To: design team
Subject: two-servo pan-tilt head, kick-off

Hobby robot builders and small labs want to aim a camera or distance sensor without building a mount themselves. We will sell them a pan-tilt head driven by two standard-size metal-gear servos, which we also make. Plan for 50,000 heads a year.

What it has to do:
- Carry 0.25 kg, with its centre of gravity up to 30 mm beyond the mounting face, with the head fixed in any attitude, and hold it for hours under power.
- Turn 180° on each axis. A wrong pulse or a push by hand must not take a joint more than 10° past either end.
- Turn 60° in 0.2 s or less, unloaded.
- Return to the same aim within 2°.
- Weigh no more than 200 g without payload.
- Stand no more than 130 mm from the bottom of the base servo to the payload face, and 70 mm across the tilt axis, leads aside.
- Work in dry rooms from 0 to 55 °C.

What it has to fit:
- The customer's panel, with four screws on 48.6 × 10 mm, the standard servo pattern.
- Payload plates with an 8 mm centre hole and four M3 holes on a 14 mm circle.
- The 25-tooth horns that customers already own: 5.9 mm spline, M3 centre screw.
- A 6 V rail that gives 5 A for the whole head, and the usual servo signal, 0.5 to 2.5 ms every 20 ms, through a three-way 2.54 mm plug with supply in the middle.

We work with the suppliers usual in small electromechanical goods: die casters, printing services, gear makers, press shops, moulders, board assemblers, bar turners, sheet-metal shops, platers, spring makers, sintering houses and catalogue dealers.

The designer's answer:

**What the payload asks of the joints**

1. **Tilt load.** With the payload face 52 mm from the tilt axis (decision 5), the payload's centre is 82 mm out: 0.25 × 9.81 × 0.082 = 0.20 N·m.
2. **Pan load.** The worst case is a horizontal pan axis with the payload tilted out sideways. Its centre is then 93 mm from the pan axis, which gives 0.23 N·m, or about 0.25 N·m with the moving parts. Each servo must hold its load for hours.

**Stacking one servo on the other**

3. **A yoke on two pivots.** The tilt servo lies across the pan horn and a U-shaped yoke straddles it. A single arm on the tilt horn would be lighter, but the servo's own bearings, 14.8 mm apart, would take every sideways moment. The yoke's idler bearing stands 45 mm from the servo's upper bearing, three times that base.
4. **Place of the tilt axis.** It lies 14.8 mm above the pan horn: 2 mm of sheet, 2.4 mm of screw head, 0.4 mm of air and half the 20 mm case. The case is centred lengthwise on the pan axis, so its tabs reach 27 mm each way. Putting the tilt shaft over the pan axis would push one tab out to 37 mm. The price is a 10.25 mm offset, worth 0.025 N·m.
5. **Reach.** The tilt servo's bracket reaches 40 mm sideways from the tilt axis. The yoke's web has its inner face at 50 mm, which leaves 10 mm for the payload's screw heads. At the 94° stop the web's edge is 16.1 mm below the axis and the pan servo's case 21.6 mm, so the web passes above it.
6. **Sheet.** Both brackets are 2 mm aluminium 5052-H32, which gives the M3 threads in the tilt servo's bracket four turns. They weigh about 37 g. In 2 mm steel they would weigh 108 g and bring the head to 236 g. Steel of 1.2 mm would bring it to about 193 g, too near 200 g for an estimate, and leave 2.4 turns of thread.

**From 16,100 rpm to a steady hold**

7. **Motor and ratio.** A 15.5 × 17 mm brushed motor stalls at 7 mN·m and 2.2 A on 6 V. At 215:1 the output runs at 16,100 / 215 = 75 rpm, or 60° in 0.13 s; I allow 0.14 s for friction. Stall is 7 mN·m × 215 × 0.72 = 1.08 N·m, at 92% a mesh. Holding 0.25 N·m takes 0.25 / 215 = 1.16 mN·m at the motor, friction aside, which is 0.37 A and 0.37 W in the winding.
8. **Four spur stages.** Wheels in a 20 mm case can have pitch circles of about 16 mm. Three stages of 10/50, 10/50 and 10/32 give only 80:1, and the same hold would heat the motor with 2.6 W. The four stages are 10/50 and 11/52 at module 0.3, 10/37 at 0.4 and 13/32 at 0.5.
9. **Tooth materials.** At stall the third stage carries 0.14 N·m / 2 mm = 70 N, and 70 / (2.5 × 0.4 × 0.3) = 233 MPa at the root. Its wheel is therefore steel C45 and its pinion phosphor bronze. The last pinion is bronze too; the other gears are brass C360.
10. **Two pins and a tower.** The first and third gears share a 1.5 mm hardened pin. The second turns on a pin that stands on a tower over the motor pinion, and its bell-shaped wheel hangs round the tower. The tower is 0.45 mm behind the motor's axis and hollowed in front, so every gear drops straight down.
11. **Output shaft.** It slips into two 6 × 10 × 2.5 mm ball bearings. Its weakest section in the load path, a 5.1 mm neck with a 2.5 mm hole, sees 1,080 / 24.5 = 44 MPa in shear at stall.
12. **Stops.** A 2 mm pin on the output gear meets posts in the gear cover at 94° each way. Stall puts 1.08 / 0.0057 = 189 N on a post. Stops on the brackets would leave a bare servo unprotected.
13. **Feedback.** A potentiometer sits under the output gear, so the gear train's play stays out of the reading. A nylon key, tight across its tongue and fork, joins them.

**Closing the case and leading out the wires**

14. **Three mouldings.** Gear cover, middle case and bottom cover are PBT-GF30 with 1.1 mm walls. The middle case alone carries the lower bearing, motor pilot and the feet of both pins, so one moulding sets the gear centres at deck level. Four 2 × 32 mm screws clamp the stack.
15. **Tab bushes.** The tabs have open 4.3 mm holes. On the tilt servo, flanged bushes take the screw force past the plastic and centre the servo within 0.15 mm, in line with the idler.
16. **Leads.** Each lead leaves through a rubber grommet at the end nearest the shaft. The tilt lead arches to the base in a 66 mm free span, with a slack loop beyond it.

**How the pieces are made at 50,000 heads a year**

- Brackets: progressive dies, then anodised black. The yoke's pivot bores are reamed in line after bending.
- Horns: turned from aluminium 6061-T6, with broached sockets.
- Case parts and key: two-plate moulds, with draft on the case walls.
- Grommets: pressed in NBR.
- Gears: turned from bar and hobbed; wheels are pressed on their pinions' stubs.
- Boards: two-layer FR4, reflowed.
- Bought: motors, potentiometers, bearings, pins, bushes, screws, leads and plugs.

**Assembly and service**

1. On the bench, press the pinion on the motor, the wheels on their pinions, the stop pin into the output gear, and the upper bearing and pin bush into the gear cover. Put the key on the potentiometer.
2. Press the lower bearing and gear pins into the middle case. Fit potentiometer, motor, grommet and board, and solder.
3. Drop in the first, second, output and third gears, with grease. Close both covers and drive the four screws.
4. Centre both servos. Fit the pan horn, then the bracket, each with its screws. Lower in the tilt servo, then fit bushes, tab screws and horn.
5. Press the idler bearing into the yoke from inside, slide the yoke on, and drive the pivot, centre and horn screws.
6. Sweep both axes and set the lead's slack.

For service, the yoke comes off with the pivot screw, two face screws and the horn's centre screw. With a servo out of the head and its horn off, the gears lie open once the four case screws are out and the gear cover is lifted.

**Check against the brief**

- Payload 0.25 kg: torque met by calculation, 0.25 N·m against an estimated 0.36 N·m lasting. Holding it for hours, at 55 °C too, is to be tested.
- Travel 180°: met on both axes, with 2 × 94° = 188° between the stops and 220° of potentiometer track.
- Overrun 10°: to be tested. The stops stand 4° past each end, but a hard push by hand can load the posts beyond stall, so their breaking load must be worked out first.
- 60° in 0.2 s: 0.14 s at running speed by calculation; the time from rest to rest is to be tested.
- Aim within 2°: to be tested. I estimate 1.1° of play and 0.45° of dead band.
- Mass 200 g: met on an estimate of 165 g, to be weighed.
- Height 130 mm and width 70 mm: met, 113 and 63 mm over the screw heads.
- 5 A supply: met, at most 4.4 A with both servos stalled.
- Panel, payload, spline and plug: met, with tab holes on 48.6 × 10 mm, an 8 mm hole and four for M3 on a 14 mm circle, 25 teeth on 5.9 mm tapped M3, and supply in the middle of three ways at 2.54 mm.
- Signal: the lead brings it to the board; to be tested.
- 0 to 55 °C: to be tested.

Weak spots that stay open:
- There is no brake, so the payload can sink when power is off. The brief asks for a hold only under power.
- The pan joint has no outer bearing; the servo's shaft carries the whole head. With the pan axis level, the upper bearing takes about 23 N, to be checked against its rating.
- The teeth are not hardened. The output gear's brass sees 147 / (4.4 × 0.5 × 0.33) = 202 MPa at stall, so a stall is an overload and not a duty; how many stalls it stands is to be worked out.
- Moulding scatter may leave about 3 servos in 100 with a slightly rough first mesh, by estimate. Before release, the centres need a closer tolerance than 0.12 mm, or that mesh more backlash than 0.06 mm.
- No clip holds the tilt lead, so the user must leave the slack loop.

design.py (build123d, millimetres) builds the pieces and their assembly, and ends with product, the parts list, where each made piece names the folder of its shop programs. Its other words: bodies: what moves as one, the first standing still; joins: how the copies of a body hold; joints: a tree, each at 0 in the pose drawn; couples: gears, screws, belts and cables; cables: drawn only; order: each copy with the way it comes from, and how far; show: about six seconds of the product at work; stands: false if it is held, hung or bolted down; mounted: what a wall, door or bench holds; yearly: how many are made in a year; spec: the ratings, loads, sizes and flows of such a product; drives: what moves each axis; tools: tool points with their payload; tolerances: datums, sizes and fits that matter, by piece. Part 1 of 2:

FILE: design.py
"""Two-servo pan-tilt head: two standard metal-gear servos, a multipurpose bracket and a long U bracket."""
import math

from build123d import *


# ---- Pose
PAN_ANGLE = 3
TILT_ANGLE = 25
TRAVEL = 90  # each way from mid-travel

# ---- Brackets
SHEET = 2
BEND_R = 2  # inside radius, the least that 5052-H32 bears
RING_BORE = 8  # the servo-horn pattern: an 8 mm hole, and four for M3 on a 14 mm circle
RING_R = 7
HOLE_D = 3.2
M3, M3_CORE = 3, 2.5
U_WIDTH = 25
U_SPAN = 57
U_REACH = 52  # pivot to the payload face
U_ARM_HOLES = (19, 36)  # from the pivot
U_SIDE_HOLE = 18.6
FLOOR_L = 58
WALL_OUT = 13  # pan axis to the outside of the back wall
WALL_L = 42
WALL_H = 26.5
WING_BACK = 6  # pan axis to the back edge of the wings
TONGUE_L = 38
TONGUE_OUT = 23.5
FLOOR_RINGS = (10.8, 11)  # the two forward hole rings, along and across
WING_HOLE_D = 4
WING_HOLE_ROWS = (0.5, 10.5)
EAR_W = 8
EAR_H = 25
EAR_SLOT_END = 15
TILT_HEIGHT = 14.8  # underside of the floor to the tilt axis; the servo clears the horn screws' heads by 0.4
CORNER_R = 3

# ---- Servo case: z along the output shaft from the bottom, x from the shaft toward the motor
CASE_L = 40.7
CASE_W = 20
CASE_X = 10.25  # shaft to the middle of the case
CASE_R = 1
WALL = 1.1
DRAFT = 0.6
INSIDE_R = 0.28  # where a wall meets its floor
LOW_SEAM = 6.5
HIGH_SEAM = 26.5
SEAM_GAP = 0.1
LIP_H = 0.7
LIP_IN = 0.55  # outer face to the lip that locates each cover
LIP_PLAY = 0.05
LOW_SEAT = LOW_SEAM - LIP_H
HIGH_SEAT = HIGH_SEAM + LIP_H
HIGH_INSET = (HIGH_SEAM - LOW_SEAM) * math.tan(math.radians(DRAFT))
BOTTOM_CHAMFER = (1.6, 2.6)  # across, up
SHOULDER = 35
HUMP_W = 18.4
HUMP_L = 16.5
HUMP_TOP = 36.7
PLATE = (7.5, 23, 16)  # the label's platform: from, to, width
PLATE_TOP = 37.3
PIN_CAP_TOP = 38.3  # two round caps over the gear pins
BOSS_D = 13
BOSS_TOP = 38.6
COLLAR_D = 10.6
COLLAR_TOP = 39.3
TAB_SPAN = 54
TAB_W = 18.6
TAB_T = 2.5
TAB_HOLES = (48.6, 10)  # standard-size servo mounting pattern
TAB_HOLE_D = 4.3
TAB_SLOT = 2.6
TAB_RIB = (1.2, 1.6)  # width, height
CASE_SCREWS = (35.7, 15)
CASE_SCREW_D = 2
CASE_SCREW_L = 32
CASE_SCREW_SEAT = 1.7
CASE_BOSS_R, LOW_BOSS_R = 2, 2.1  # round the screws, in the gear cover and below it
SCREW_WAIST = (LOW_SEAT + HIGH_SEAT) / 2
HEAD_POCKET_R = 2.1
PILOT_D, TIP_ROOM = 1.7, 0.5  # holes for the tapping screws, and the room above their tips
GROMMET_FLANGE = (7.2, 4.2, 1)  # wide, high, thick
GROMMET_NECK = (6, 3)
GROMMET_SQUEEZE = 0.3  # the shut case presses the neck on to the lead
GROMMET_L = 4.6  # beyond the case
WIRE_D = 1.4

# ---- Inside the servo
LEAD_IN = 0.3
BOARD_L, BOARD_W, BOARD_T, BOARD_Z = 37.6, 17, 1, 3
BOARD_TOP = BOARD_Z + BOARD_T  # against the ends of four ribs of the middle case
BOARD_SEAT = BOARD_Z - 0.2  # the bottom cover's pads
BOARD_RIBS, BOARD_RIB_T = (16.2, 15), 1.3  # from the shaft's pair to the other, and clear across the case
BOARD_NOTCH = 2.4  # from a case screw
PAD_PITCH = 2.54
LEAD_PAD_X, POT_PAD_X = -4.6, -1.2
TAG_HOLE_D = 1.5
MOTOR_D, MOTOR_L, MOTOR_SHAFT_D = 15.5, 17, 1.5
MOTOR_GAP = 0.7  # air between the motor and the board
MOTOR_BUSH_D, MOTOR_BUSH_L, MOTOR_PILOT_D, MOTOR_BUSH_HOLE_D = 5, 1.2, 5.02, 5.5  # the front bush is piloted in the deck; the rear one is clear of the board
MOTOR_SCREWS, MOTOR_SCREW_D, MOTOR_SCREW_L, MOTOR_THREAD_L = 11, 1.6, 3, 2.7
MOTOR_TAGS = 11
MOTOR_Z = BOARD_TOP + MOTOR_GAP
POCKET_Z, POCKET_PLAY = 14, 0.1  # lower end of the ribs that guide the motor in, and their gap to the can
DECK_T = 1.4
DECK_UNDER = MOTOR_Z + MOTOR_L
DECK_TOP = DECK_UNDER + DECK_T

PRESSURE_ANGLE = 20
# Each stage: module, teeth of pinion and wheel, their profile shifts, and the backlash, which comes off the wheel's teeth.
# The third stage's shifts spread it to the centres of the second
STAGES = ((0.3, 10, 50, 0.4, -0.4, 0.06), (0.3, 11, 52, 0.35, -0.35, 0.06), (0.4, 10, 37, 0.4, -0.27, 0.04), (0.5, 13, 32, 0.25, -0.25, 0.04))
CENTRES = [m * (small + large) / 2 for m, small, large, *_ in STAGES]
RATIOS = [large / small for _, small, large, *_ in STAGES]  # 215 : 1 in all
MIDDLE_X = CENTRES[3]
MOTOR_X = MIDDLE_X + CENTRES[0]
TOWER_X = MIDDLE_X + CENTRES[1]  # behind the motor's axis, so that the first wheel drops past the tower
PIN_D, PIN_HOLE_D = 1.5, 1.485  # both gear pins are a light press fit in the middle case, and are shut in at both ends
PIN_PLAY, PIN_SLOT = 0.02, 0.14  # of the tower's pin in the gear cover, across and along the case, where two mouldings' shrinkage differs
PIN_TOP, PIN_ROOM = 37, 0.3
MIDDLE_PIN_L, TOWER_PIN_L = 16, 10
PIN_BOSS_D = 3.2
TOWER_BOSS_D = 3  # over the second gear, in the gear cover; it stays outside the third wheel's tips
BUSH_BORE, BUSH_D, BUSH_L, BUSH_SEAT_D = 1.51, 4, 2, 3.96  # spreads the middle pin's 123 N at stall to 15 MPa in the gear cover
GEAR_BORE, BORE_CHAMFER = 1.54, 0.15  # reamed; pressing on the second or third wheel closes it by 0.016 at most
RELIEF_BORE = 1.65  # under the first wheel, whose press closes the thin stub by 0.03 at most
PRESS, STUB_BAND = 0.03, "js7"  # a stub is so much larger than the H7 bore of its wheel, and is turned to this band
END_PLAY = 0.25  # of the second gear and of the output gear
THRUST_GAP = 0.1  # at each end of the first and the third gear
WHEEL_GAP = 0.7  # between wheels that overlap; end play and rock take up to 0.5
MOTOR_PINION_L, MOTOR_PINION_BORE = 2.2, 1.45  # pressed on the shaft's knurl, which is drawn plain
FIRST_T, FIRST_BORE = 1.2, 2.7
SECOND_T, SECOND_BORE = 1.2, 3.2
THIRD_T, THIRD_L, THIRD_BORE = 2.5, 7.6, 5
BELL_D, BELL_BORE, BELL_WEB = 10, 7.4, 2.2
OUTPUT_T = 4.6
MOTOR_PINION_Z = DECK_TOP + THRUST_GAP
FIRST_Z = DECK_TOP + 0.5
SECOND_Z = FIRST_Z + FIRST_T + WHEEL_GAP
THIRD_Z = SECOND_Z + SECOND_T + WHEEL_GAP
GEARS_TOP = THIRD_Z + THIRD_L
OUTPUT_TOP = GEARS_TOP - THIRD_T - WHEEL_GAP
OUTPUT_Z = OUTPUT_TOP - OUTPUT_T
FIRST_L = THIRD_Z - THRUST_GAP - FIRST_Z
BELL_H = OUTPUT_TOP - SECOND_Z
SECOND_PINION_Z = OUTPUT_TOP - BELL_WEB
SECOND_L = GEARS_TOP - SECOND_PINION_Z
BUSH_Z = GEARS_TOP + THRUST_GAP
TOWER_D, TOWER_STEP, TOWER_TOP_D = 7, 26.8, 4.6
TOWER_DRAFT = 3
TOWER_GAP = 0.25  # to the first wheel's tips
PINION_ROOM_D, PINION_ROOM_TOP = 4.7, 25.8

SHAFT_D, BEARING_D, BEARING_W, INNER_RING_D = 6, 10, 2.5, 7.2  # MR106
JOURNAL_D = SHAFT_D - 0.01  # g6: the output gear slips into both bearings
SEAT_D = BEARING_D - 0.04  # their outer rings are pressed into the deck and the gear cover beforehand
SHAFT_SHOULDER_D = 6.6
BEARING_RELIEF_D, BEARING_RELIEF = 8.4, 0.3
LOWER_BEARING_Z, UPPER_BEARING_Z = DECK_TOP - BEARING_W, 35.4
UPPER_SHOULDER = UPPER_BEARING_Z - END_PLAY
SHAFT_FOOT = LOWER_BEARING_Z - 0.1
CUP_D, CUP_FOOT = 12.8, LOWER_BEARING_Z - BEARING_RELIEF - WALL  # holds the lower bearing, under the deck
STOP_D, STOP_L, STOP_R, STOP_HOLE_D, STOP_HOLE_L = 2, 6, 5.7, 1.99, 3
STOP_ANGLE = TRAVEL + 4  # where the stop pin beds into a post
STOP_POST, STOP_POST_T, STOP_BUTTRESS = (0.8, 5.25), 1.6, (4.1, 1.3)  # its corner, its thickness, and the rib behind it
KEY_D, KEY_ROOM_D, KEY_Z, KEY_L = 3.9, 4.2, 19.9, 2.6
KEY_GRIP, KEY_FLOAT = 0.06, 0.3  # tongue and fork are tight across, so that the feedback has no lost motion, and free along
KEY_TONGUE = (3.5, 1.5, 2.5)  # long, wide, high
KEY_FLAT = 1.45  # from the axis; the gate's vestige stands on it, clear of the output gear
KEY_TOP = KEY_Z + KEY_L
KEY_SLOT_Z = KEY_TOP + KEY_FLOAT
POT_W, POT_H = 10, 6.5
POT_Z = CUP_FOOT - POT_H
POT_SHAFT_D, POT_BLADE, POT_BLADE_L = 4, 1.4, 1.6
POT_LUG_X, POT_LUG_T = 7.4, 1.5
POT_TAG_X = -5.8
POT_SCREW_L = 6.5
POT_WIRE_D = 0.8

# ---- Spline and horn: the 25T servo spline, 5.9 across, tapped M3
SPLINE_TEETH, SPLINE_D, SPLINE_ROOT_D, SPLINE_PLAY = 25, 5.9, 5.3, 0.05
SPLINE_FROM, SPLINE_TIP = 39.2, 45
SPLINE_NECK_D, SPLINE_NECK_L = 5.1, 1  # the spline's shaping tool stops here
SHAFT_THREAD_L, TAP_ROOM = 5.7, 1.5
HORN_D, HORN_T, HUB_D, HORN_H = 20, 2.2, 8.8, 4.6
SOCKET_DEPTH = 3.5
UNDERCUT_D, UNDERCUT_L = 6.6, 0.7  # at the socket's floor, where the broach's chips break off
HORN_FACE = SPLINE_TIP - SOCKET_DEPTH + HORN_H

# ---- Idler pivot: flanged bearing F693ZZ, its flange inside the arm
IDLER_D, IDLER_W, IDLER_RING_D, IDLER_FLANGE_D, IDLER_FLANGE_T = 8, 4, 4.4, 9.5, 0.9
IDLER_SEAT_D = 7.99  # reamed; the bearing is pressed in
PIVOT_COLLAR_D, PIVOT_COLLAR_H = 5, 0.4  # drawn from the back wall and tapped M3; it bears on the inner ring only
TAB_BUSH_D, TAB_BUSH_FLANGE = 4.2, (7, 0.5)  # centres the tilt servo within 0.15, and takes the screw's force past the plastic tab
PLUG = (14, 7.8, 2.6)  # JR servo plug, three sockets at 2.54

# ---- Along the tilt axis, from the pan axis
IDLER_ARM = -WALL_OUT - PIVOT_COLLAR_H - IDLER_FLANGE_T - SHEET  # its outer face
DRIVEN_ARM = IDLER_ARM + U_SPAN - SHEET  # its inner face
TILT_SERVO_Y = DRIVEN_ARM - HORN_FACE
EAR_OUT = TILT_SERVO_Y + HIGH_SEAT

ON_BASE = (Align.CENTER, Align.CENTER, Align.MIN)
CASE_SCREW_SPOTS = [(CASE_X + i * CASE_SCREWS[0] / 2, j * CASE_SCREWS[1] / 2) for i in (-1, 1) for j in (-1, 1)]
LEAD_END = CASE_X - CASE_L / 2


def up(z):
    return Plane.XY.offset(z)


def down(z):
    return Plane((0, 0, z), x_dir=(1, 0, 0), z_dir=(0, 0, -1))


def turned(points):
    """The half section (r, z) of a round piece, to be revolved about z."""
    with BuildSketch(Plane.XZ) as section:
        with BuildLine():
            Polyline(*points, close=True)
        make_face()
    return section.sketch


def drafted(sketch, height, angle=DRAFT, end_r=0):
    """Extrudes a placed sketch along its normal, with walls that lean in by the draft angle; end_r rounds the far edges."""
    solids = []
    for face in sketch.faces():
        foot = Plane(face)
        prism = Solid.extrude(face, foot.z_dir * height)
        solid = prism.draft([f for f in prism.faces() if abs(f.normal_at().dot(foot.z_dir)) < 0.5], foot, angle)
        solids.append(solid.fillet(end_r, solid.faces().sort_by(Axis(foot.origin, foot.z_dir))[-1].edges()) if end_r else solid)
    return solids


def horn_pattern(bore=RING_BORE):
    with BuildSketch() as pattern:
        Circle(bore / 2)
        with PolarLocations(RING_R, 4):
            Circle(HOLE_D / 2)
    return pattern.sketch


def tip_radius(module, teeth, shift, _backlash):
    return module * (teeth / 2 + 1 + shift)


def toothed(module, teeth, shift, backlash):
    """Outline of an involute spur gear with a tooth on +x."""
    pressure = math.radians(PRESSURE_ANGLE)
    pitch = module * teeth / 2
    base, tip, root = pitch * math.cos(pressure), tip_radius(module, teeth, shift, backlash), pitch - module * (1.25 - shift)
    thickness = module * (math.pi / 2 + 2 * shift * math.tan(pressure)) - backlash

    def half_tooth(r):
        roll = math.acos(min(base / r, 1))
        return thickness / (2 * pitch) + math.tan(pressure) - pressure - math.tan(roll) + roll

    def at(r, turn):
        return r * math.cos(turn), r * math.sin(turn)

    start = max(base, root + 0.25 * module)  # where the flank leaves the root fillet
    radii = [start + (tip - start) * f for f in (0, 0.15, 0.4, 0.7, 1)]
    flank, spread, step = half_tooth(start), 0.22 * module / root, 2 * math.pi / teeth
    fillet_points = ((root, flank + spread), (root + 0.35 * (start - root), flank + 0.3 * spread), (start, flank))
    edges = []
    for middle in (k * step for k in range(teeth)):
        for side in (-1, 1):
            edges.append(Edge.make_spline([Vector(at(r, middle + side * half_tooth(r))) for r in radii]))
            edges.append(Edge.make_three_point_arc(*(at(r, middle + side * turn) for r, turn in fillet_points)))
        edges.append(Edge.make_three_point_arc(*(at(tip, middle + side * half_tooth(tip)) for side in (-1, 0, 1))))
        edges.append(Edge.make_three_point_arc(*(at(root, middle + turn) for turn in (flank + spread, step / 2, step - flank - spread))))
    return Face(Wire(edges))


def pinion_of(stage):
    module, teeth, _, shift, _, _ = STAGES[stage]
    return module, teeth, shift, 0


def wheel_of(stage):
    module, _, teeth, _, shift, backlash = STAGES[stage]
    return module, teeth, shift, backlash


# ---------------------------------------------------------------- Brackets
def make_u_bracket():
    """Origin on the pivot, midway between the arms; the payload face looks along +z."""
    half, inner = U_SPAN / 2, U_SPAN / 2 - SHEET
    with BuildPart() as bracket:
        with BuildSketch(Plane.YZ) as section:
            with BuildLine():
                FilletPolyline((-half, -U_WIDTH), (-half, U_REACH), (half, U_REACH), (half, -U_WIDTH), radius=BEND_R + SHEET)
                FilletPolyline((-inner, -U_WIDTH), (-inner, U_REACH - SHEET), (inner, U_REACH - SHEET), (inner, -U_WIDTH), radius=BEND_R)
                Line((-half, -U_WIDTH), (-inner, -U_WIDTH))
                Line((half, -U_WIDTH), (inner, -U_WIDTH))
            make_face()
        extrude(amount=U_WIDTH / 2, both=True)
        with BuildSketch(Plane.XZ):
            SlotCenterPoint((0, U_REACH), (0, 0), U_WIDTH)
            with Locations(*[(0, z) for z in U_ARM_HOLES]):
                Circle(HOLE_D / 2, mode=Mode.SUBTRACT)
        extrude(amount=U_SPAN, both=True, mode=Mode.INTERSECT)
        extrude(Plane.XZ * horn_pattern(IDLER_SEAT_D), amount=U_SPAN, both=True, mode=Mode.SUBTRACT)
        chamfer([e for e in bracket.edges().filter_by(GeomType.CIRCLE) if abs(2 * e.radius - IDLER_SEAT_D) < 0.001 and abs(e.arc_center.Y) < inner + 0.1], LEAD_IN)
        # Payload face: the same horn pattern, and a hole toward each end
        extrude(down(U_REACH) * horn_pattern(), amount=SHEET, mode=Mode.SUBTRACT)
        with Locations((0, U_SIDE_HOLE, U_REACH), (0, -U_SIDE_HOLE, U_REACH)):
            Hole(HOLE_D / 2, SHEET)
    return bracket.part


FLOOR_RING_SPOTS = [(0, 0), (FLOOR_RINGS[0], FLOOR_RINGS[1]), (-FLOOR_RINGS[0], FLOOR_RINGS[1])]
WING_HOLE_SPOTS = [(side * TAB_HOLES[0] / 2, y) for side in (-1, 1) for y in WING_HOLE_ROWS]
EAR_HOLE_SPOTS = [(side * TAB_HOLES[0] / 2, TILT_HEIGHT + row * TAB_HOLES[1] / 2) for side in (-1, 1) for row in (-1, 1)]
CROSS = [(0, 0), (RING_R, 0), (-RING_R, 0), (0, RING_R), (0, -RING_R)]
PIVOT_SPOT = (CASE_X, TILT_HEIGHT)
WALL_HOLE_SPOTS = [(side * CASE_X + x, TILT_HEIGHT + z) for side in (-1, 1) for x, z in CROSS if (side, x, z) != (1, 0, 0)]


def flange_section(outside, inward, height):
    """A flange with its bend, seen along x: outside is the y of its outer face, inward the way to the floor."""
    start, inside = outside + inward * (BEND_R + SHEET + 1), outside + inward * SHEET
    with BuildSketch(Plane.YZ) as section:
        with BuildLine():
            FilletPolyline((start, 0), (outside, 0), (outside, height), radius=BEND_R + SHEET)
            FilletPolyline((start, SHEET), (inside, SHEET), (inside, height), radius=BEND_R)
            Line((start, 0), (start, SHEET))
            Line((outside, height), (inside, height))
        make_face()
    return section.sketch


def make_multipurpose_bracket():
    """Origin on the pan axis under the floor; x along the tilt servo, y along its shaft."""
    bend = BEND_R + SHEET
    ear_in, end = FLOOR_L / 2 - EAR_W, FLOOR_L / 2
    side = [(WALL_L / 2, bend - WALL_OUT), (WALL_L / 2, -WING_BACK), (end, -WING_BACK), (end, EAR_OUT - bend), (ear_in, EAR_OUT - bend),
            (ear_in, EAR_SLOT_END), (TONGUE_L / 2, EAR_SLOT_END), (TONGUE_L / 2, TONGUE_OUT)]
    with BuildPart() as bracket:
        with BuildSketch() as floor:
            Polygon(*side, *[(-x, y) for x, y in reversed(side)], align=None)
            fillet([v for v in floor.vertices() if (round(abs(v.X), 3), round(v.Y, 3)) in ((end, -WING_BACK), (TONGUE_L / 2, TONGUE_OUT))], CORNER_R)
            fillet([v for v in floor.vertices() if (round(abs(v.X), 3), round(v.Y, 3)) == (WALL_L / 2, -WING_BACK)], SHEET / 2)
            with Locations(*[(s * (ear_in + TONGUE_L / 2) / 2, EAR_SLOT_END) for s in (-1, 1)]):
                Circle((ear_in - TONGUE_L / 2) / 2, mode=Mode.SUBTRACT)
        extrude(amount=SHEET)
        # Back wall and the two ears for the servo's tabs
        extrude(flange_section(-WALL_OUT, 1, WALL_H), amount=WALL_L / 2, both=True)
        for s in (-1, 1):
            extrude(Pos(s * (end - EAR_W / 2), 0, 0) * flange_section(EAR_OUT, -1, EAR_H), amount=EAR_W / 2, both=True)
        fillet([e for e in bracket.edges().filter_by(Axis.Y) if e.center().Z > EAR_H - 0.1], CORNER_R)
        for spot in FLOOR_RING_SPOTS:
            extrude(Pos(spot) * horn_pattern(), amount=SHEET, dir=(0, 0, 1), mode=Mode.SUBTRACT)
        with BuildSketch():
            with Locations(*WING_HOLE_SPOTS):
                Circle(WING_HOLE_D / 2)
        extrude(amount=SHEET, mode=Mode.SUBTRACT)
        with BuildSketch(Plane.XZ.offset(WALL_OUT)):
            with Locations(*WALL_HOLE_SPOTS):
                Circle(HOLE_D / 2)
        extrude(amount=-SHEET, mode=Mode.SUBTRACT)
        with BuildSketch(Plane.XZ.offset(WALL_OUT)):
            with Locations(PIVOT_SPOT):
                Circle(PIVOT_COLLAR_D / 2)
        extrude(amount=PIVOT_COLLAR_H)
        with BuildSketch(Plane.XZ.offset(WALL_OUT)):  # tapped M3
            with Locations(PIVOT_SPOT):
                Circle(M3 / 2)
        extrude(amount=SHEET, both=True, mode=Mode.SUBTRACT)
        with BuildSketch(Plane.XZ.offset(-EAR_OUT)):  # tapped M3
            with Locations(*EAR_HOLE_SPOTS):
                Circle(M3 / 2)
        extrude(amount=SHEET, mode=Mode.SUBTRACT)
    return bracket.part


def serration(grow=0):
    """The corners of the 25T spline's outline, with a tooth on +x; grow is added to both diameters."""
    tip, root = (SPLINE_D + grow) / 2, (SPLINE_ROOT_D + grow) / 2
    corners = [(r, 2 * math.pi * (k + f) / SPLINE_TEETH) for k in range(SPLINE_TEETH) for r, f in ((tip, -0.1), (tip, 0.1), (root, 0.4), (root, 0.6))]
    return [(r * math.cos(turn), r * math.sin(turn)) for r, turn in corners]


HORN_CHAMFER = 0.3
HORN_BORE = 3.2


def make_horn():
    """Origin on the face that the bracket lies on; the hub points to -z."""
    c = HORN_CHAMFER
    with BuildPart() as horn:
        revolve(turned([(HORN_BORE / 2, 0), (HORN_D / 2 - c, 0), (HORN_D / 2, -c), (HORN_D / 2, -HORN_T), (HUB_D / 2, -HORN_T),
                        (HUB_D / 2, c - HORN_H), (HUB_D / 2 - c, -HORN_H), (HORN_BORE / 2, -HORN_H)]), Axis.Z)
        with BuildSketch(up(-HORN_H)):  # 25T spline socket
            Polygon(*serration(SPLINE_PLAY), align=None)
        extrude(amount=SOCKET_DEPTH, mode=Mode.SUBTRACT)
        with Locations((0, 0, SOCKET_DEPTH - UNDERCUT_L - HORN_H)):
            Cylinder(UNDERCUT_D / 2, UNDERCUT_L, align=ON_BASE, mode=Mode.SUBTRACT)
        mouth = SPLINE_ROOT_D / 2 + 2 * c
        revolve(turned([(0, -HORN_H), (mouth, -HORN_H), (SPLINE_ROOT_D / 2 - c, 3 * c - HORN_H), (0, 3 * c - HORN_H)]), Axis.Z, mode=Mode.SUBTRACT)
        with PolarLocations(RING_R, 4):  # tapped M3
            Hole(M3 / 2, HORN_T)
    return horn.part


# ---------------------------------------------------------------- Servo case
def case_outline(inset):
    with BuildSketch() as outline:
        with Locations((CASE_X, 0)):
            RectangleRounded(CASE_L - 2 * inset, CASE_W - 2 * inset, max(CASE_R - inset, 0.4))
    return outline.sketch


def notched_outline(length, width, reach, corner=0.5):
    """A rectangle on the case's middle whose corners keep clear of the four case screws by reach."""
    with BuildSketch() as outline:
        with Locations((CASE_X, 0)):
            Rectangle(length, width)
            with GridLocations(CASE_SCREWS[0] + 2 * reach, CASE_SCREWS[1] + 2 * reach, 2, 2):
                RectangleRounded(4 * reach, 4 * reach, reach, mode=Mode.SUBTRACT)
        fillet([v for v in outline.vertices() if abs(v.Y) > width / 2 - 0.01 or abs(v.X - CASE_X) > length / 2 - 0.01], corner)
    return outline.sketch


def room_outline(inset, reach=CASE_BOSS_R):
    return notched_outline(CASE_L - 2 * (inset + WALL), CASE_W - 2 * (inset + WALL), reach)


def grommet_notch(squeeze=GROMMET_SQUEEZE):
    """The hexagonal window for the grommet's neck, half in each part of the case, seen along x."""
    w, h = GROMMET_NECK[0] / 2, (GROMMET_NECK[1] - squeeze) / 2
    lean = h * math.tan(math.radians(5))
    with BuildSketch(Plane.YZ.offset(LEAD_END)) as notch:
        with Locations((0, LOW_SEAM)):
            Polygon((w, 0), (w - lean, h), (lean - w, h), (-w, 0), (lean - w, -h), (w - lean, -h), align=None)
    return notch.sketch


def make_bottom_cover():
    top = LOW_SEAM - SEAM_GAP
    across, high = BOTTOM_CHAMFER
    with BuildPart() as cover:
        add(drafted(down(top) * case_outline(0), top))
        extrude(up(LOW_SEAT) * case_outline(LIP_IN - LIP_PLAY), amount=LIP_H, mode=Mode.SUBTRACT)
        add(drafted(down(LOW_SEAT) * room_outline(0, LOW_BOSS_R), LOW_SEAT - BOARD_SEAT), mode=Mode.SUBTRACT)
        # The four pads over the screw pockets trap the board
        add(drafted(down(BOARD_SEAT) * room_outline(0.15, HEAD_POCKET_R + WALL), BOARD_SEAT - WALL, end_r=INSIDE_R), mode=Mode.SUBTRACT)
        for s in (-1, 1):
            edge = CASE_W / 2
            with BuildSketch(Plane.YZ.offset(CASE_X)):
                Polygon(*[(s * y, z) for y, z in ((edge - 1, high + 0.5), (edge - across - 0.9, WALL - 0.2), (edge - 1, WALL - 0.2))][::s], align=None)
            extrude(amount=CASE_SCREWS[0] / 2, both=True)
            with BuildSketch(Plane.YZ.offset(CASE_X)):
                Polygon(*[(s * y, z) for y, z in ((edge, high), (edge - across, 0), (edge, 0))][::s], align=None)
            extrude(amount=CASE_L, both=True, mode=Mode.SUBTRACT)
        with BuildSketch(mode=Mode.PRIVATE) as pockets:  # open corner pockets for the screw heads
            with Locations((CASE_X, 0)):
                with GridLocations(CASE_SCREWS[0] + 2 * HEAD_POCKET_R, CASE_SCREWS[1] + 2 * HEAD_POCKET_R, 2, 2):
                    RectangleRounded(4 * HEAD_POCKET_R, 4 * HEAD_POCKET_R, HEAD_POCKET_R)
        add(drafted(pockets.sketch, CASE_SCREW_SEAT), mode=Mode.SUBTRACT)
        with Locations(*CASE_SCREW_SPOTS):
            Cylinder(CASE_SCREW_D / 2 + 0.1, LOW_SEAM, align=ON_BASE, mode=Mode.SUBTRACT)
        extrude(grommet_notch(), amount=2 * WALL, both=True, mode=Mode.SUBTRACT)
    return cover.part


def pinion_room():
    """The pilot for the motor's front bush, and above it the room for the pinion, which is open toward the first wheel."""
    pilot, foot = MOTOR_PILOT_D / 2, PINION_ROOM_D / 2
    top = foot - (PINION_ROOM_TOP - DECK_TOP) * math.tan(math.radians(TOWER_DRAFT))
    with BuildPart() as room:
        revolve(turned([(0, DECK_UNDER), (pilot + LEAD_IN, DECK_UNDER), (pilot, DECK_UNDER + LEAD_IN), (pilot, DECK_TOP), (foot, DECK_TOP),
                        (top, PINION_ROOM_TOP), (0, PINION_ROOM_TOP)]), Axis.Z)
    return Pos(MOTOR_X, 0, 0) * room.part


def tower():
    """Stands over the motor's pinion and carries the second gear's pin; its front is hollowed to let the first wheel past."""
    top, clear = SECOND_PINION_Z - THRUST_GAP, tip_radius(*wheel_of(0)) + TOWER_GAP
    with BuildPart() as hood:
        for d, foot, head in ((TOWER_D, DECK_TOP, TOWER_STEP), (TOWER_TOP_D, TOWER_STEP, top)):
            with BuildSketch(up(foot), mode=Mode.PRIVATE) as plan:
                with Locations((TOWER_X, 0)):
                    Circle(d / 2)
            add(drafted(plan.sketch, head - foot, TOWER_DRAFT))
        with Locations((MIDDLE_X, 0, DECK_TOP)):
            Cone(clear, clear + (top - DECK_TOP) * math.tan(math.radians(DRAFT)), top - DECK_TOP, align=ON_BASE, mode=Mode.SUBTRACT)
    return hood.part


def blind_seat(d, mouth, floor, lead_in=LEAD_IN):
    """A blind round seat on the z axis, with a lead-in at its mouth."""
    inward = math.copysign(lead_in, floor - mouth)
    with BuildPart() as seat:
        revolve(turned([(0, mouth), (d / 2 + lead_in, mouth), (d / 2, mouth + inward), (d / 2, floor), (0, floor)]), Axis.Z)
    return seat.part


def make_middle_case():
    rib, pocket_r, reach = 1, MOTOR_D / 2 + POCKET_PLAY, CASE_W / 2 - WALL / 2
    pad_top, pin_foot = FIRST_Z - THRUST_GAP, PIN_TOP - MIDDLE_PIN_L
    with BuildPart() as case:
        add(drafted(up(LOW_SEAM) * case_outline(0), HIGH_SEAM - LOW_SEAM))
        extrude(down(LOW_SEAM) * case_outline(LIP_IN), amount=LIP_H)
        extrude(up(HIGH_SEAM) * case_outline(HIGH_INSET + LIP_IN), amount=LIP_H)
        add(drafted(up(LOW_SEAT) * room_outline(0, LOW_BOSS_R), DECK_UNDER - LOW_SEAT, end_r=INSIDE_R), mode=Mode.SUBTRACT)
        add(drafted(down(HIGH_SEAT) * room_outline(HIGH_INSET, LOW_BOSS_R), HIGH_SEAT - DECK_TOP, end_r=INSIDE_R), mode=Mode.SUBTRACT)
        # Motor pocket: a partition and three ribs, which guide the can to its pilot
        with BuildSketch(down(DECK_UNDER), mode=Mode.PRIVATE) as pocket:
            with Locations((MOTOR_X - pocket_r, 0)):
                Rectangle(WALL, 2 * reach, align=(Align.MAX, Align.CENTER))
            with Locations((MOTOR_X, 0)):
                with PolarLocations(pocket_r, 3, start_angle=-90, angular_range=270):
                    Rectangle(1.7, WALL, align=(Align.MIN, Align.CENTER))
        add(drafted(pocket.sketch, DECK_UNDER - POCKET_Z))
        with BuildSketch(down(DECK_UNDER), mode=Mode.PRIVATE) as pin_boss:
            with Locations((MOTOR_X - pocket_r - WALL / 2, 0)):
                RectangleRounded(2.4, PIN_BOSS_D + 0.4, 0.4, align=(Align.MAX, Align.CENTER))
        add(drafted(pin_boss.sketch, DECK_UNDER - pin_foot + WALL))
        # Four ribs whose ends seat the board, clear of the bottom cover's wall
        rib_w = reach - BOARD_RIBS[1] / 2
        with BuildSketch(down(DECK_UNDER), mode=Mode.PRIVATE) as board_ribs:
            with Locations((BOARD_RIBS[0] / 2, 0)):
                with GridLocations(BOARD_RIBS[0], BOARD_RIBS[1] + rib_w, 2, 2):
                    Rectangle(BOARD_RIB_T, rib_w)
        add(drafted(board_ribs.sketch, DECK_UNDER - BOARD_TOP))
        with BuildSketch(down(LOW_SEAT)):
            add(case_outline(0))
            add(case_outline(WALL + 0.2), mode=Mode.SUBTRACT)
        extrude(amount=LOW_SEAT - BOARD_TOP, mode=Mode.SUBTRACT)
        # Cup of the lower bearing, tied to three walls
        with BuildSketch(down(DECK_UNDER), mode=Mode.PRIVATE) as cup:
            Circle(CUP_D / 2)
        add(drafted(cup.sketch, DECK_UNDER - CUP_FOOT))
        with BuildSketch(down(DECK_UNDER), mode=Mode.PRIVATE) as gussets:
            with PolarLocations(BEARING_D / 2, 3, start_angle=90, angular_range=270):
                Rectangle(reach - BEARING_D / 2, rib, align=(Align.MIN, Align.CENTER))
        add(drafted(gussets.sketch, DECK_UNDER - CUP_FOOT - 0.3))
        # Potentiometer: two ribs beside it, and the boss for its lug
        with BuildSketch(down(DECK_UNDER), mode=Mode.PRIVATE) as ribs:
            with GridLocations(0, POT_W + WALL + 0.05, 1, 2):
                Rectangle(3.6, WALL)
        add(drafted(ribs.sketch, DECK_UNDER - CUP_FOOT + 2))
        with BuildSketch(down(DECK_UNDER), mode=Mode.PRIVATE) as lug_boss:
            with Locations((POT_LUG_X, 0)):
                Circle(CASE_SCREW_D + 0.1)
        add(drafted(lug_boss.sketch, DECK_UNDER - POT_Z - POT_LUG_T))
        # On the deck: the first gear's thrust pad, and the tower
        with Locations((MIDDLE_X, 0, DECK_TOP)):
            Cylinder(PIN_BOSS_D / 2 + 0.2, pad_top - DECK_TOP, align=ON_BASE)
        add(tower())
        add(pinion_room(), mode=Mode.SUBTRACT)
        add(blind_seat(SEAT_D, DECK_TOP, LOWER_BEARING_Z), mode=Mode.SUBTRACT)
        with Locations((0, 0, LOWER_BEARING_Z - BEARING_RELIEF)):
            Cylinder(BEARING_RELIEF_D / 2, BEARING_RELIEF, align=ON_BASE, mode=Mode.SUBTRACT)
        add(blind_seat(KEY_ROOM_D, CUP_FOOT, LOWER_BEARING_Z), mode=Mode.SUBTRACT)
        for x, mouth, length in ((MIDDLE_X, pad_top, MIDDLE_PIN_L), (TOWER_X, SECOND_PINION_Z - THRUST_GAP, TOWER_PIN_L)):
            with Locations((x, 0, 0)):
                add(blind_seat(PIN_HOLE_D, mouth, PIN_TOP - length, BORE_CHAMFER), mode=Mode.SUBTRACT)
        with Locations((MOTOR_X, MOTOR_SCREWS / 2, DECK_UNDER), (MOTOR_X, -MOTOR_SCREWS / 2, DECK_UNDER)):
            Cylinder(MOTOR_SCREW_D / 2 + 0.1, DECK_T, align=ON_BASE, mode=Mode.SUBTRACT)
        with Locations((POT_LUG_X, 0, POT_Z)):
            Cylinder(PILOT_D / 2, DECK_UNDER - POT_Z, align=ON_BASE, mode=Mode.SUBTRACT)
        with Locations(*[(x, y, SCREW_WAIST) for x, y in CASE_SCREW_SPOTS]):  # cored from both ends
            waist, half = CASE_SCREW_D / 2 + 0.1, HIGH_SEAT - SCREW_WAIST
            mouth = waist + half * math.tan(math.radians(DRAFT))
            Cone(waist, mouth, half, align=ON_BASE, mode=Mode.SUBTRACT)
            Cone(mouth, waist, half, align=(Align.CENTER, Align.CENTER, Align.MAX), mode=Mode.SUBTRACT)
        extrude(grommet_notch(), amount=2 * WALL, both=True, mode=Mode.SUBTRACT)
        with Locations((LEAD_END, 0, LOW_SEAM)):
            Box(4 * WALL, GROMMET_NECK[0], 2 * LIP_H, align=(Align.CENTER, Align.CENTER, Align.MAX), mode=Mode.SUBTRACT)
    return case.part


def make_gear_cover():
    ceiling, hump_ceiling = SHOULDER - WALL, HUMP_TOP - WALL
    seat_top, tower_boss = UPPER_BEARING_Z + BEARING_W, GEARS_TOP - THRUST_GAP + END_PLAY
    pin_bosses = ((MIDDLE_X, BUSH_D + 2 * WALL, BUSH_Z + LEAD_IN), (TOWER_X, TOWER_BOSS_D, tower_boss))
    with BuildPart() as cover:
        add(drafted(up(HIGH_SEAT) * case_outline(HIGH_INSET), SHOULDER - HIGH_SEAT))
        fillet(cover.edges().group_by(Axis.Z)[-1], 0.4)
        extrude(down(HIGH_SEAT) * case_outline(HIGH_INSET), amount=LIP_H - SEAM_GAP)
        extrude(down(HIGH_SEAT) * case_outline(HIGH_INSET + LIP_IN - LIP_PLAY), amount=LIP_H, mode=Mode.SUBTRACT)
        # Mounting tabs, each with two open holes and a rib
        with BuildSketch(up(HIGH_SEAT)):
            with Locations((CASE_X, 0)):
                RectangleRounded(TAB_SPAN, TAB_W, 1)
                with GridLocations(*TAB_HOLES, 2, 2):
                    Circle(TAB_HOLE_D / 2, mode=Mode.SUBTRACT)
                with GridLocations(TAB_SPAN, TAB_HOLES[1], 2, 2):
                    Rectangle(TAB_SPAN - TAB_HOLES[0], TAB_SLOT, mode=Mode.SUBTRACT)
        extrude(amount=TAB_T)
        with BuildSketch(Plane.XZ):
            with Locations((CASE_X, HIGH_SEAT + TAB_T)):
                Polygon((-TAB_SPAN / 2 + 0.5, 0), (TAB_SPAN / 2 - 0.5, 0), (CASE_L / 2 - 0.5, TAB_RIB[1]), (0.5 - CASE_L / 2, TAB_RIB[1]), align=None)
        extrude(amount=TAB_RIB[0] / 2, both=True)
        # Hump over the upper gears, label platform, and the stepped boss round the shaft
        with BuildSketch(up(SHOULDER), mode=Mode.PRIVATE) as hump:
            SlotCenterPoint((HUMP_L / 2, 0), (0, 0), HUMP_W)
        add(drafted(hump.sketch, HUMP_TOP - SHOULDER, 5))
        with BuildSketch(up(SHOULDER), mode=Mode.PRIVATE) as platform:
            with Locations((PLATE[0], 0)):
                RectangleRounded(PLATE[1] - PLATE[0], PLATE[2], 0.8, align=(Align.MIN, Align.CENTER))
        add(drafted(platform.sketch, PLATE_TOP - SHOULDER, 5))
        with BuildSketch(up(PLATE_TOP), mode=Mode.PRIVATE) as caps:
            for x, d in ((MIDDLE_X, BUSH_D), (TOWER_X, PIN_D)):
                with Locations((x, 0)):
                    Circle(d / 2 + WALL)
        add(drafted(caps.sketch, PIN_CAP_TOP - PLATE_TOP, 5, INSIDE_R))
        revolve(turned([(0, HUMP_TOP), (BOSS_D / 2, HUMP_TOP), (BOSS_D / 2 - 0.1, BOSS_TOP - 0.3), (BOSS_D / 2 - 0.4, BOSS_TOP),
                        (COLLAR_D / 2, BOSS_TOP), (COLLAR_D / 2 - 0.3, COLLAR_TOP), (0, COLLAR_TOP)]), Axis.Z)
        # Gear chamber
        add(drafted(up(HIGH_SEAT) * room_outline(HIGH_INSET), ceiling - HIGH_SEAT, end_r=INSIDE_R), mode=Mode.SUBTRACT)
        with BuildSketch(up(ceiling), mode=Mode.PRIVATE) as hollow:
            SlotCenterPoint((HUMP_L / 2, 0), (0, 0), HUMP_W - 2 * WALL)
        add(drafted(hollow.sketch, hump_ceiling - ceiling, 5, INSIDE_R), mode=Mode.SUBTRACT)
        r = SEAT_D / 2
        revolve(turned([(0, hump_ceiling), (r + LEAD_IN, hump_ceiling), (r, hump_ceiling + LEAD_IN), (r, seat_top), (BEARING_RELIEF_D / 2, seat_top),
                        (BEARING_RELIEF_D / 2, seat_top + BEARING_RELIEF), (SHAFT_D / 2 + 0.2, seat_top + BEARING_RELIEF),
                        (SHAFT_D / 2 + 0.2, COLLAR_TOP), (0, COLLAR_TOP)]), Axis.Z, mode=Mode.SUBTRACT)
        with BuildSketch(down(hump_ceiling), mode=Mode.PRIVATE) as posts:  # the two posts that the stop pin meets, each with a cradle and a buttress
            with Locations(STOP_POST):
                Rectangle(STOP_POST_T, HUMP_W / 2 - STOP_POST[1] - 0.3, align=(Align.MIN, Align.MIN))
                Rectangle(*STOP_BUTTRESS, align=(Align.MIN, Align.MIN))
            with PolarLocations(STOP_R, 1, start_angle=180 - STOP_ANGLE):
                Circle(STOP_D / 2, mode=Mode.SUBTRACT)
            mirror(about=Plane.XZ)
        add(drafted(posts.sketch, hump_ceiling - OUTPUT_TOP - WHEEL_GAP))
        # Seats of the middle pin's bush and of the tower's pin
        for x, d, foot in pin_bosses:
            with Locations((x, 0, foot)):
                Cylinder(d / 2, hump_ceiling - foot, align=ON_BASE)
        with Locations((MIDDLE_X, 0, 0)):
            add(blind_seat(BUSH_SEAT_D, BUSH_Z + LEAD_IN, BUSH_Z + BUSH_L, BORE_CHAMFER), mode=Mode.SUBTRACT)
        with Locations((MIDDLE_X, 0, PIN_TOP)):
            Cylinder(PIN_D / 2 + 0.2, PIN_ROOM, align=ON_BASE, mode=Mode.SUBTRACT)
        with BuildSketch(up(tower_boss)):
            with Locations((TOWER_X, 0)):
                SlotOverall(PIN_D + PIN_SLOT, PIN_D + PIN_PLAY)
        extrude(amount=PIN_TOP + PIN_ROOM - tower_boss, mode=Mode.SUBTRACT)
        chamfer(cover.edges(Select.LAST).group_by(Axis.Z)[0], BORE_CHAMFER)
        with Locations(*[(x, y, HIGH_SEAT) for x, y in CASE_SCREW_SPOTS]):
            Cylinder(PILOT_D / 2, CASE_SCREW_SEAT + CASE_SCREW_L + TIP_ROOM - HIGH_SEAT, align=ON_BASE, mode=Mode.SUBTRACT)
    return cover.part


GROMMET_SEAT = Plane((LEAD_END, 0, LOW_SEAM), x_dir=(0, 1, 0), z_dir=(-1, 0, 0))


def lead_slot():
    with BuildSketch(GROMMET_SEAT) as slot:
        RectangleRounded(3 * WIRE_D + 0.1, WIRE_D + 0.05, 0.5)
    return slot.sketch


def make_grommet():
    """In the servo's own frame; the flat lead runs through it along x."""
    wide, high, thick = GROMMET_FLANGE
    with BuildPart() as grommet:
        with BuildSketch(GROMMET_SEAT, GROMMET_SEAT.offset(-WALL - thick)):
            RectangleRounded(wide, high, 0.5)
        extrude(amount=thick)
        with BuildSketch(GROMMET_SEAT.offset(thick), mode=Mode.PRIVATE) as nose:
            RectangleRounded(wide - 0.5, high - 0.4, 0.9)
        add(drafted(nose.sketch, GROMMET_L - thick, 7))
        extrude(grommet_notch(squeeze=0), amount=WALL)
        extrude(lead_slot(), amount=GROMMET_L, both=True, mode=Mode.SUBTRACT)
    return grommet.part


# ---------------------------------------------------------------- Gear train
def make_motor_pinion():
    with BuildPart() as pinion:
        extrude(toothed(*pinion_of(0)), amount=MOTOR_PINION_L, dir=(0, 0, 1))
        Cylinder(MOTOR_PINION_BORE / 2, MOTOR_PINION_L, align=ON_BASE, mode=Mode.SUBTRACT)
    return pinion.part


def stub_pinion(stage, length, stub_l, wheel_bore, stub_bore=GEAR_BORE):
    """A pinion that runs on a gear pin, with a plain stub from z = 0 on which its wheel is pressed."""
    r, bore, c = (wheel_bore + PRESS) / 2, GEAR_BORE / 2, BORE_CHAMFER
    with BuildPart() as pinion:
        revolve(turned([(0, 0), (r - 0.1, 0), (r, LEAD_IN), (r, stub_l), (0, stub_l)]), Axis.Z)
        extrude(up(stub_l) * toothed(*pinion_of(stage)), amount=length - stub_l, dir=(0, 0, 1))
        revolve(turned([(0, 0), (bore + c, 0), (bore, c), (bore, length - c), (bore + c, length), (0, length)]), Axis.Z, mode=Mode.SUBTRACT)
        if stub_bore > GEAR_BORE:
            Cylinder(stub_bore / 2, stub_l, align=ON_BASE, mode=Mode.SUBTRACT)
    return pinion.part


def flat_wheel(stage, thickness, bore):
    with BuildPart() as wheel:
        extrude(toothed(*wheel_of(stage)), amount=thickness, dir=(0, 0, 1))
        Cylinder(bore / 2, thickness, align=ON_BASE, mode=Mode.SUBTRACT)
    return wheel.part


def make_first_wheel():
    return flat_wheel(0, FIRST_T, FIRST_BORE)


def make_first_pinion():
    return stub_pinion(1, FIRST_L, FIRST_T, FIRST_BORE, RELIEF_BORE)


def make_second_wheel():
    """Its bell hangs round the tower, so that the teeth reach down to the first pinion."""
    with BuildPart() as wheel:
        extrude(toothed(*wheel_of(1)), amount=SECOND_T, dir=(0, 0, 1))
        revolve(turned([(0, 0), (BELL_D / 2, 0), (BELL_D / 2, BELL_H - 0.3), (BELL_D / 2 - 0.3, BELL_H), (0, BELL_H)]), Axis.Z)
        Cylinder(BELL_BORE / 2, BELL_H - BELL_WEB, align=ON_BASE, mode=Mode.SUBTRACT)
        Cylinder(SECOND_BORE / 2, BELL_H, align=ON_BASE, mode=Mode.SUBTRACT)
    return wheel.part


def make_second_pinion():
    return stub_pinion(2, SECOND_L, BELL_WEB, SECOND_BORE)


def make_third_wheel():
    return flat_wheel(2, THIRD_T, THIRD_BORE)


def make_third_pinion():
    return stub_pinion(3, THIRD_L, THIRD_T, THIRD_BORE)


def make_output_gear():
    """In the servo's own frame, at mid-travel."""
    journal, shoulder, neck = JOURNAL_D / 2, SHAFT_SHOULDER_D / 2, SPLINE_NECK_D / 2
    with BuildPart() as gear:
        extrude(up(OUTPUT_Z) * toothed(*wheel_of(3)), amount=OUTPUT_T, dir=(0, 0, 1))
        revolve(turned([(0, SHAFT_FOOT), (journal - LEAD_IN, SHAFT_FOOT), (journal, SHAFT_FOOT + LEAD_IN), (journal, DECK_TOP), (shoulder, DECK_TOP),
                        (shoulder, UPPER_SHOULDER), (journal, UPPER_SHOULDER), (journal, UPPER_SHOULDER + BEARING_W), (neck, SPLINE_FROM - SPLINE_NECK_L),
                        (neck, SPLINE_FROM), (0, SPLINE_FROM)]), Axis.Z)
        with BuildSketch(up(SPLINE_FROM)):
            Polygon(*serration(), align=None)
        extrude(amount=SPLINE_TIP - SPLINE_FROM)
        revolve(turned([(SPLINE_D / 2 - 0.4, SPLINE_TIP + 0.1), (SPLINE_D / 2 + 0.1, SPLINE_TIP - 0.4), (SPLINE_D, SPLINE_TIP + 0.1)]), Axis.Z, mode=Mode.SUBTRACT)
        thread_end = SPLINE_TIP - SHAFT_THREAD_L  # tapped M3
        revolve(turned([(0, SPLINE_TIP), (M3 / 2, SPLINE_TIP), (M3 / 2, thread_end), (M3_CORE / 2, thread_end), (M3_CORE / 2, thread_end - TAP_ROOM),
                        (0, thread_end - TAP_ROOM - 0.3 * M3_CORE)]), Axis.Z, mode=Mode.SUBTRACT)
        # Foot: the room for the potentiometer's key, and the slot for its tongue
        add(blind_seat(KEY_ROOM_D, SHAFT_FOOT, KEY_SLOT_Z, BORE_CHAMFER), mode=Mode.SUBTRACT)
        with BuildSketch(up(KEY_SLOT_Z)):
            SlotOverall(*KEY_TONGUE[:2])
        extrude(amount=KEY_TONGUE[2], mode=Mode.SUBTRACT)
        with Locations((-STOP_R, 0, OUTPUT_TOP)):
            Hole(STOP_HOLE_D / 2, STOP_HOLE_L)
    return gear.part


def make_potentiometer_key():
    """In the servo's own frame: a fork on the potentiometer's blade, a tongue in the output gear, each with a lead-in."""
    jaw, depth = (POT_BLADE - KEY_GRIP) / 2, POT_BLADE_L + 0.1
    with BuildPart() as key:
        with BuildSketch(up(KEY_Z)):
            Circle(KEY_D / 2)
            Rectangle(KEY_D, 2 * KEY_FLAT, mode=Mode.INTERSECT)
        extrude(amount=KEY_L)
        with BuildSketch(up(KEY_TOP)):
            SlotOverall(KEY_TONGUE[0] - KEY_FLOAT, KEY_TONGUE[1] + KEY_GRIP)
        extrude(amount=KEY_TONGUE[2])
        chamfer(key.edges().group_by(Axis.Z)[-1], 0.4)
        with BuildSketch(Plane.XZ):
            with Locations((0, KEY_Z)):
                Polygon((jaw + LEAD_IN, 0), (jaw, LEAD_IN), (jaw, depth), (-jaw, depth), (-jaw, LEAD_IN), (-jaw - LEAD_IN, 0), align=None)
        extrude(amount=KEY_D, both=True, mode=Mode.SUBTRACT)
    return key.part


def make_control_board():
    """The bare board; the motor's rear bush and its two tags pass through it."""
    with BuildPart() as board:
        extrude(notched_outline(BOARD_L, BOARD_W, BOARD_NOTCH), amount=BOARD_T)
        with Locations((MOTOR_X, 0, 0)):
            Cylinder(MOTOR_BUSH_HOLE_D / 2, BOARD_T, align=ON_BASE, mode=Mode.SUBTRACT)
            with GridLocations(0, MOTOR_TAGS, 1, 2):
                Cylinder(TAG_HOLE_D / 2, BOARD_T, align=ON_BASE, mode=Mode.SUBTRACT)
    return board.part


# ---------------------------------------------------------------- Bought parts
def make_motor():
    """Can, magnets and end cap, from the end cap's face at z = 0."""
    r, bush, bore = MOTOR_D / 2, MOTOR_BUSH_D / 2, MOTOR_SHAFT_D / 2 + 0.02
    with BuildPart() as can:
        revolve(turned([(0, -1.4), (bush, -1.4), (bush, 0), (r, 0), (r, MOTOR_L - 0.5), (r - 0.5, MOTOR_L), (bush, MOTOR_L), (bush, MOTOR_L + MOTOR_BUSH_L),
                        (bore, MOTOR_L + MOTOR_BUSH_L), (bore, MOTOR_L - 0.8), (4.2, MOTOR_L - 0.8), (4.2, MOTOR_L - 3), (5.3, MOTOR_L - 3), (5.3, 1.2), (bore, 1.2), (bore, -0.8), (0, -0.8)]), Axis.Z)
        with Locations((0, 0, MOTOR_L)):
            with GridLocations(0, MOTOR_SCREWS, 1, 2):
                Hole(MOTOR_SCREW_D / 2, MOTOR_THREAD_L)
        with BuildSketch(down(0)):
            with GridLocations(0, MOTOR_TAGS, 1, 2):
                Rectangle(1.3, 0.4)
        extrude(amount=MOTOR_GAP + BOARD_T + 0.8)
    return can.part


def make_motor_rotor():
    r, tip = MOTOR_SHAFT_D / 2, MOTOR_PINION_Z + MOTOR_PINION_L - MOTOR_Z
    with BuildPart() as rotor:
        revolve(turned([(0, -0.75), (r, -0.75), (r, 1.4), (1.8, 1.4), (1.8, 4), (5, 5), (5, MOTOR_L - 3.4), (3.6, MOTOR_L - 2), (1.5, MOTOR_L - 2),
                        (1.5, MOTOR_L - 0.9), (r, MOTOR_L - 0.9), (r, tip - 0.2), (r - 0.15, tip), (0, tip)]), Axis.Z)
    return rotor.part

def make_potentiometer():
    """In the servo's own frame, against the cup of the lower bearing."""
    foot = POT_Z
    with BuildPart() as body:
        with BuildSketch(up(foot)):
            RectangleRounded(POT_W, POT_W, 1)
        extrude(amount=POT_H)
        with BuildSketch(up(foot)):
            SlotCenterPoint((POT_LUG_X / 2, 0), (0, 0), 4.2)
            with Locations((POT_LUG_X, 0)):
                Circle(CASE_SCREW_D / 2 + 0.1, mode=Mode.SUBTRACT)
        extrude(amount=POT_LUG_T)
        with Locations((POT_TAG_X + 0.3, 0, foot)):  # three solder tags
            with GridLocations(0, PAD_PITCH, 1, 3):
                Box(1.6, 1, 0.4, align=ON_BASE)
        r = POT_SHAFT_D / 2 + 0.03
        revolve(turned([(0, foot + 1), (4, foot + 1), (4, foot + 2.6), (r, foot + 2.6), (r, CUP_FOOT), (0, CUP_FOOT)]), Axis.Z, mode=Mode.SUBTRACT)
    return body.part


def make_potentiometer_shaft():
    foot, shoulder, r = POT_Z + 1.05, KEY_Z, POT_SHAFT_D / 2
    with BuildPart() as shaft:
        revolve(turned([(0, foot), (3.8, foot), (3.8, foot + 1.5), (r, foot + 1.5), (r, shoulder), (0, shoulder)]), Axis.Z)
        with BuildSketch(up(shoulder)):
            Circle(r)
            Rectangle(POT_BLADE, 2 * POT_SHAFT_D, mode=Mode.INTERSECT)
        extrude(amount=POT_BLADE_L)
        chamfer(shaft.edges().group_by(Axis.Z)[-1].filter_by(Axis.Y), 0.2)
    return shaft.part


def ring(bore, outside, width):
    with BuildPart() as part:
        Cylinder(outside / 2, width, align=ON_BASE)
        Cylinder(bore / 2, width, align=ON_BASE, mode=Mode.SUBTRACT)
    return part.part


def outer_ring(inner_d, outside, width, flange_d=0, flange_t=0):
    """The outer ring of a ball bearing, with the balls and shields as a recessed band."""
    r, land, band = outside / 2, outside / 2 - 0.65, inner_d / 2 + 0.03
    rim = [(flange_d / 2, 0), (flange_d / 2, flange_t), (r, flange_t)] if flange_d else [(r - 0.1, 0), (r, 0.1)]
    with BuildPart() as part:
        revolve(turned([(band, 0.25), (land, 0.25), (land, 0), *rim, (r, width - 0.1), (r - 0.1, width), (land, width), (land, width - 0.25), (band, width - 0.25)]), Axis.Z)
    return part.part


def pan_head_screw(d, length, head_d, head_h, point=None):
    """Cross-recessed pan head; the shank points to -z. point: the length of a tapping screw's cone."""
    tip = (0.2, point) if point else (0.38 * d, 0.12 * d)
    with BuildPart() as screw:
        with BuildSketch(Plane.XZ):
            with BuildLine():
                Polyline((0.25 * head_d, head_h), (0, head_h), (0, -length), (tip[0], -length), (d / 2, tip[1] - length), (d / 2, 0), (head_d / 2, 0), (head_d / 2, 0.4 * head_h))
                RadiusArc((head_d / 2, 0.4 * head_h), (0.25 * head_d, head_h), -0.3 * head_d)
            make_face()
        revolve(axis=Axis.Z)
        for across in (Plane.XZ, Plane.YZ):
            with BuildSketch(across):
                Polygon((-0.28 * head_d, head_h), (-0.08 * head_d, 0.3 * head_h), (0.08 * head_d, 0.3 * head_h), (0.28 * head_d, head_h), align=None)
            extrude(amount=0.06 * head_d, both=True, mode=Mode.SUBTRACT)
    return screw.part


def dowel(d, length):
    with BuildPart() as pin:
        Cylinder(d / 2, length, align=ON_BASE)
        chamfer(pin.edges().filter_by(GeomType.CIRCLE), d / 10)
    return pin.part


def make_pin_bush():
    with BuildPart() as bush:
        add(ring(BUSH_BORE, BUSH_D, BUSH_L))
        chamfer(bush.edges().filter_by(GeomType.CIRCLE), BORE_CHAMFER)
    return bush.part


def make_tab_bush():
    """The flange lies on z = 0, and the shank points to -z."""
    bore, shank, (flange_d, flange_t) = HOLE_D / 2, TAB_BUSH_D / 2, TAB_BUSH_FLANGE
    with BuildPart() as bush:
        revolve(turned([(bore, flange_t), (flange_d / 2, flange_t), (flange_d / 2, 0), (shank, 0), (shank, LEAD_IN - TAB_T), (shank - 0.1, -TAB_T), (bore, -TAB_T)]), Axis.Z)
    return bush.part


def make_plug():
    """The wires enter at x = 0; two long edges are bevelled as the key."""
    length, width, thick = PLUG
    with BuildPart() as plug:
        Box(length, width, thick, align=(Align.MIN, Align.CENTER, Align.CENTER))
        chamfer(plug.edges().filter_by(Axis.X).group_by(Axis.Z)[0], 0.5)
        for x, size, depth in ((0, 1.8, 2), (length, 1, 6)):
            with Locations((x, 0, 0)):
                with GridLocations(0, PAD_PITCH, 1, 3):
                    Box(2 * depth, size, size, mode=Mode.SUBTRACT)
        with Locations((0.6 * length, 0, thick / 2)):  # windows of the contacts' catches
            with GridLocations(0, PAD_PITCH, 1, 3):
                Box(2, 1.5, 0.6, mode=Mode.SUBTRACT)
    return plug.part


# ---------------------------------------------------------------- Places
# The head lies on its side: x along the pan shaft toward the base servo, y along the tilt shaft.
AXIS_Z = FLOOR_L / 2 * math.cos(math.radians(PAN_ANGLE)) + (EAR_OUT - SHEET / 2) * math.sin(math.radians(PAN_ANGLE))
PAN_SERVO = Location(Plane((HORN_FACE, 0, AXIS_Z), x_dir=(0, 1, 0), z_dir=(-1, 0, 0)))
PAN_OUTPUT = PAN_SERVO * Rot(0, 0, PAN_ANGLE)
BRACKET = PAN_OUTPUT * Pos(0, 0, HORN_FACE) * Rot(0, 0, -90)
TILT_SERVO = BRACKET * Location(Plane((CASE_X, TILT_SERVO_Y, TILT_HEIGHT), x_dir=(-1, 0, 0), z_dir=(0, 1, 0)))
TILT_OUTPUT = TILT_SERVO * Rot(0, 0, -TILT_ANGLE)
U_BRACKET = TILT_OUTPUT * Location(Plane((0, 0, HORN_FACE + SHEET - U_SPAN / 2), x_dir=(-1, 0, 0), z_dir=(0, 1, 0)))
IDLER = TILT_SERVO * Pos(0, 0, -WALL_OUT - PIVOT_COLLAR_H - TILT_SERVO_Y) * Rot(180, 0, 0)
TAB_SEATS = [TILT_SERVO * Pos(CASE_X - x, z - TILT_HEIGHT, HIGH_SEAT + TAB_T) for x, z in EAR_HOLE_SPOTS]
SERVOS = (PAN_SERVO, TILT_SERVO)
OUTPUTS = (PAN_OUTPUT, TILT_OUTPUT)
FLIP = Rot(180, 0, 0)


def gear_turns(output):
    """The angles of third, second and first gear and of the motor's pinion at which all teeth mesh."""
    turns = [output]
    for (_, small, large, *_), toward in zip(reversed(STAGES), (0, 0, 180, 0)):
        turns.append(toward + 180 + 180 / small - (turns[-1] - toward) * large / small)
    return turns[1:]


TURNS = [gear_turns(PAN_ANGLE), gear_turns(-TILT_ANGLE)]
THIRD_GEARS, SECOND_GEARS, FIRST_GEARS, ROTORS = (
    [servo * Pos(x, 0, 0) * Rot(0, 0, turns[k]) for servo, turns in zip(SERVOS, TURNS)] for k, x in enumerate((MIDDLE_X, TOWER_X, MIDDLE_X, MOTOR_X)))

PAN_PLUG = Pos(32.7, 4.3, AXIS_Z + CASE_W / 2 + PLUG[2] / 2) * Rot(0, 0, 85)  # tucked under the first turn of its own lead
TILT_PLUG = Pos(17, 29, PLUG[2] / 2) * Rot(0, 0, 90) * FLIP  # on the bench under the base servo

if __name__ == "__main__":
    gear_cover, middle_case, bottom_cover, grommet = make_gear_cover(), make_middle_case(), make_bottom_cover(), make_grommet()
    output_gear, horn, key, board = make_output_gear(), make_horn(), make_potentiometer_key(), make_control_board()
    motor_pinion, first_wheel, first_pinion = make_motor_pinion(), make_first_wheel(), make_first_pinion()
    second_wheel, second_pinion, third_wheel, third_pinion = make_second_wheel(), make_second_pinion(), make_third_wheel(), make_third_pinion()
    motor, rotor, potentiometer, potentiometer_shaft, plug = make_motor(), make_motor_rotor(), make_potentiometer(), make_potentiometer_shaft(), make_plug()
    bearing_inner, bearing_outer = ring(SHAFT_D, INNER_RING_D, BEARING_W), outer_ring(INNER_RING_D, BEARING_D, BEARING_W)
    middle_pin, tower_pin, stop_pin = dowel(PIN_D, MIDDLE_PIN_L), dowel(PIN_D, TOWER_PIN_L), dowel(STOP_D, STOP_L)
    pin_bush, tab_bush = make_pin_bush(), make_tab_bush()
    case_screw, potentiometer_screw = (pan_head_screw(CASE_SCREW_D, length, 3.8, 1.66, 1.6) for length in (CASE_SCREW_L, POT_SCREW_L))
    motor_screw = pan_head_screw(MOTOR_SCREW_D, MOTOR_SCREW_L, 3.2, 1.3)
    centre_screw, horn_screw, long_screw = (pan_head_screw(M3, length, 5.6, 2.4) for length in (6, 8, 10))
    assembly = Compound(children=[
        U_BRACKET * make_u_bracket(),  # U bracket-1
        BRACKET * make_multipurpose_bracket(),  # Multipurpose bracket-1
        *[place * Pos(0, 0, HORN_FACE) * horn for place in OUTPUTS],  # Horn
        *[place * gear_cover for place in SERVOS],  # Gear cover
        *[place * middle_case for place in SERVOS],  # Middle case
        *[place * bottom_cover for place in SERVOS],  # Bottom cover
        *[place * grommet for place in SERVOS],  # Grommet
        *[place * Pos(x, y, CASE_SCREW_SEAT) * FLIP * case_screw for place in SERVOS for x, y in CASE_SCREW_SPOTS],  # Case screw
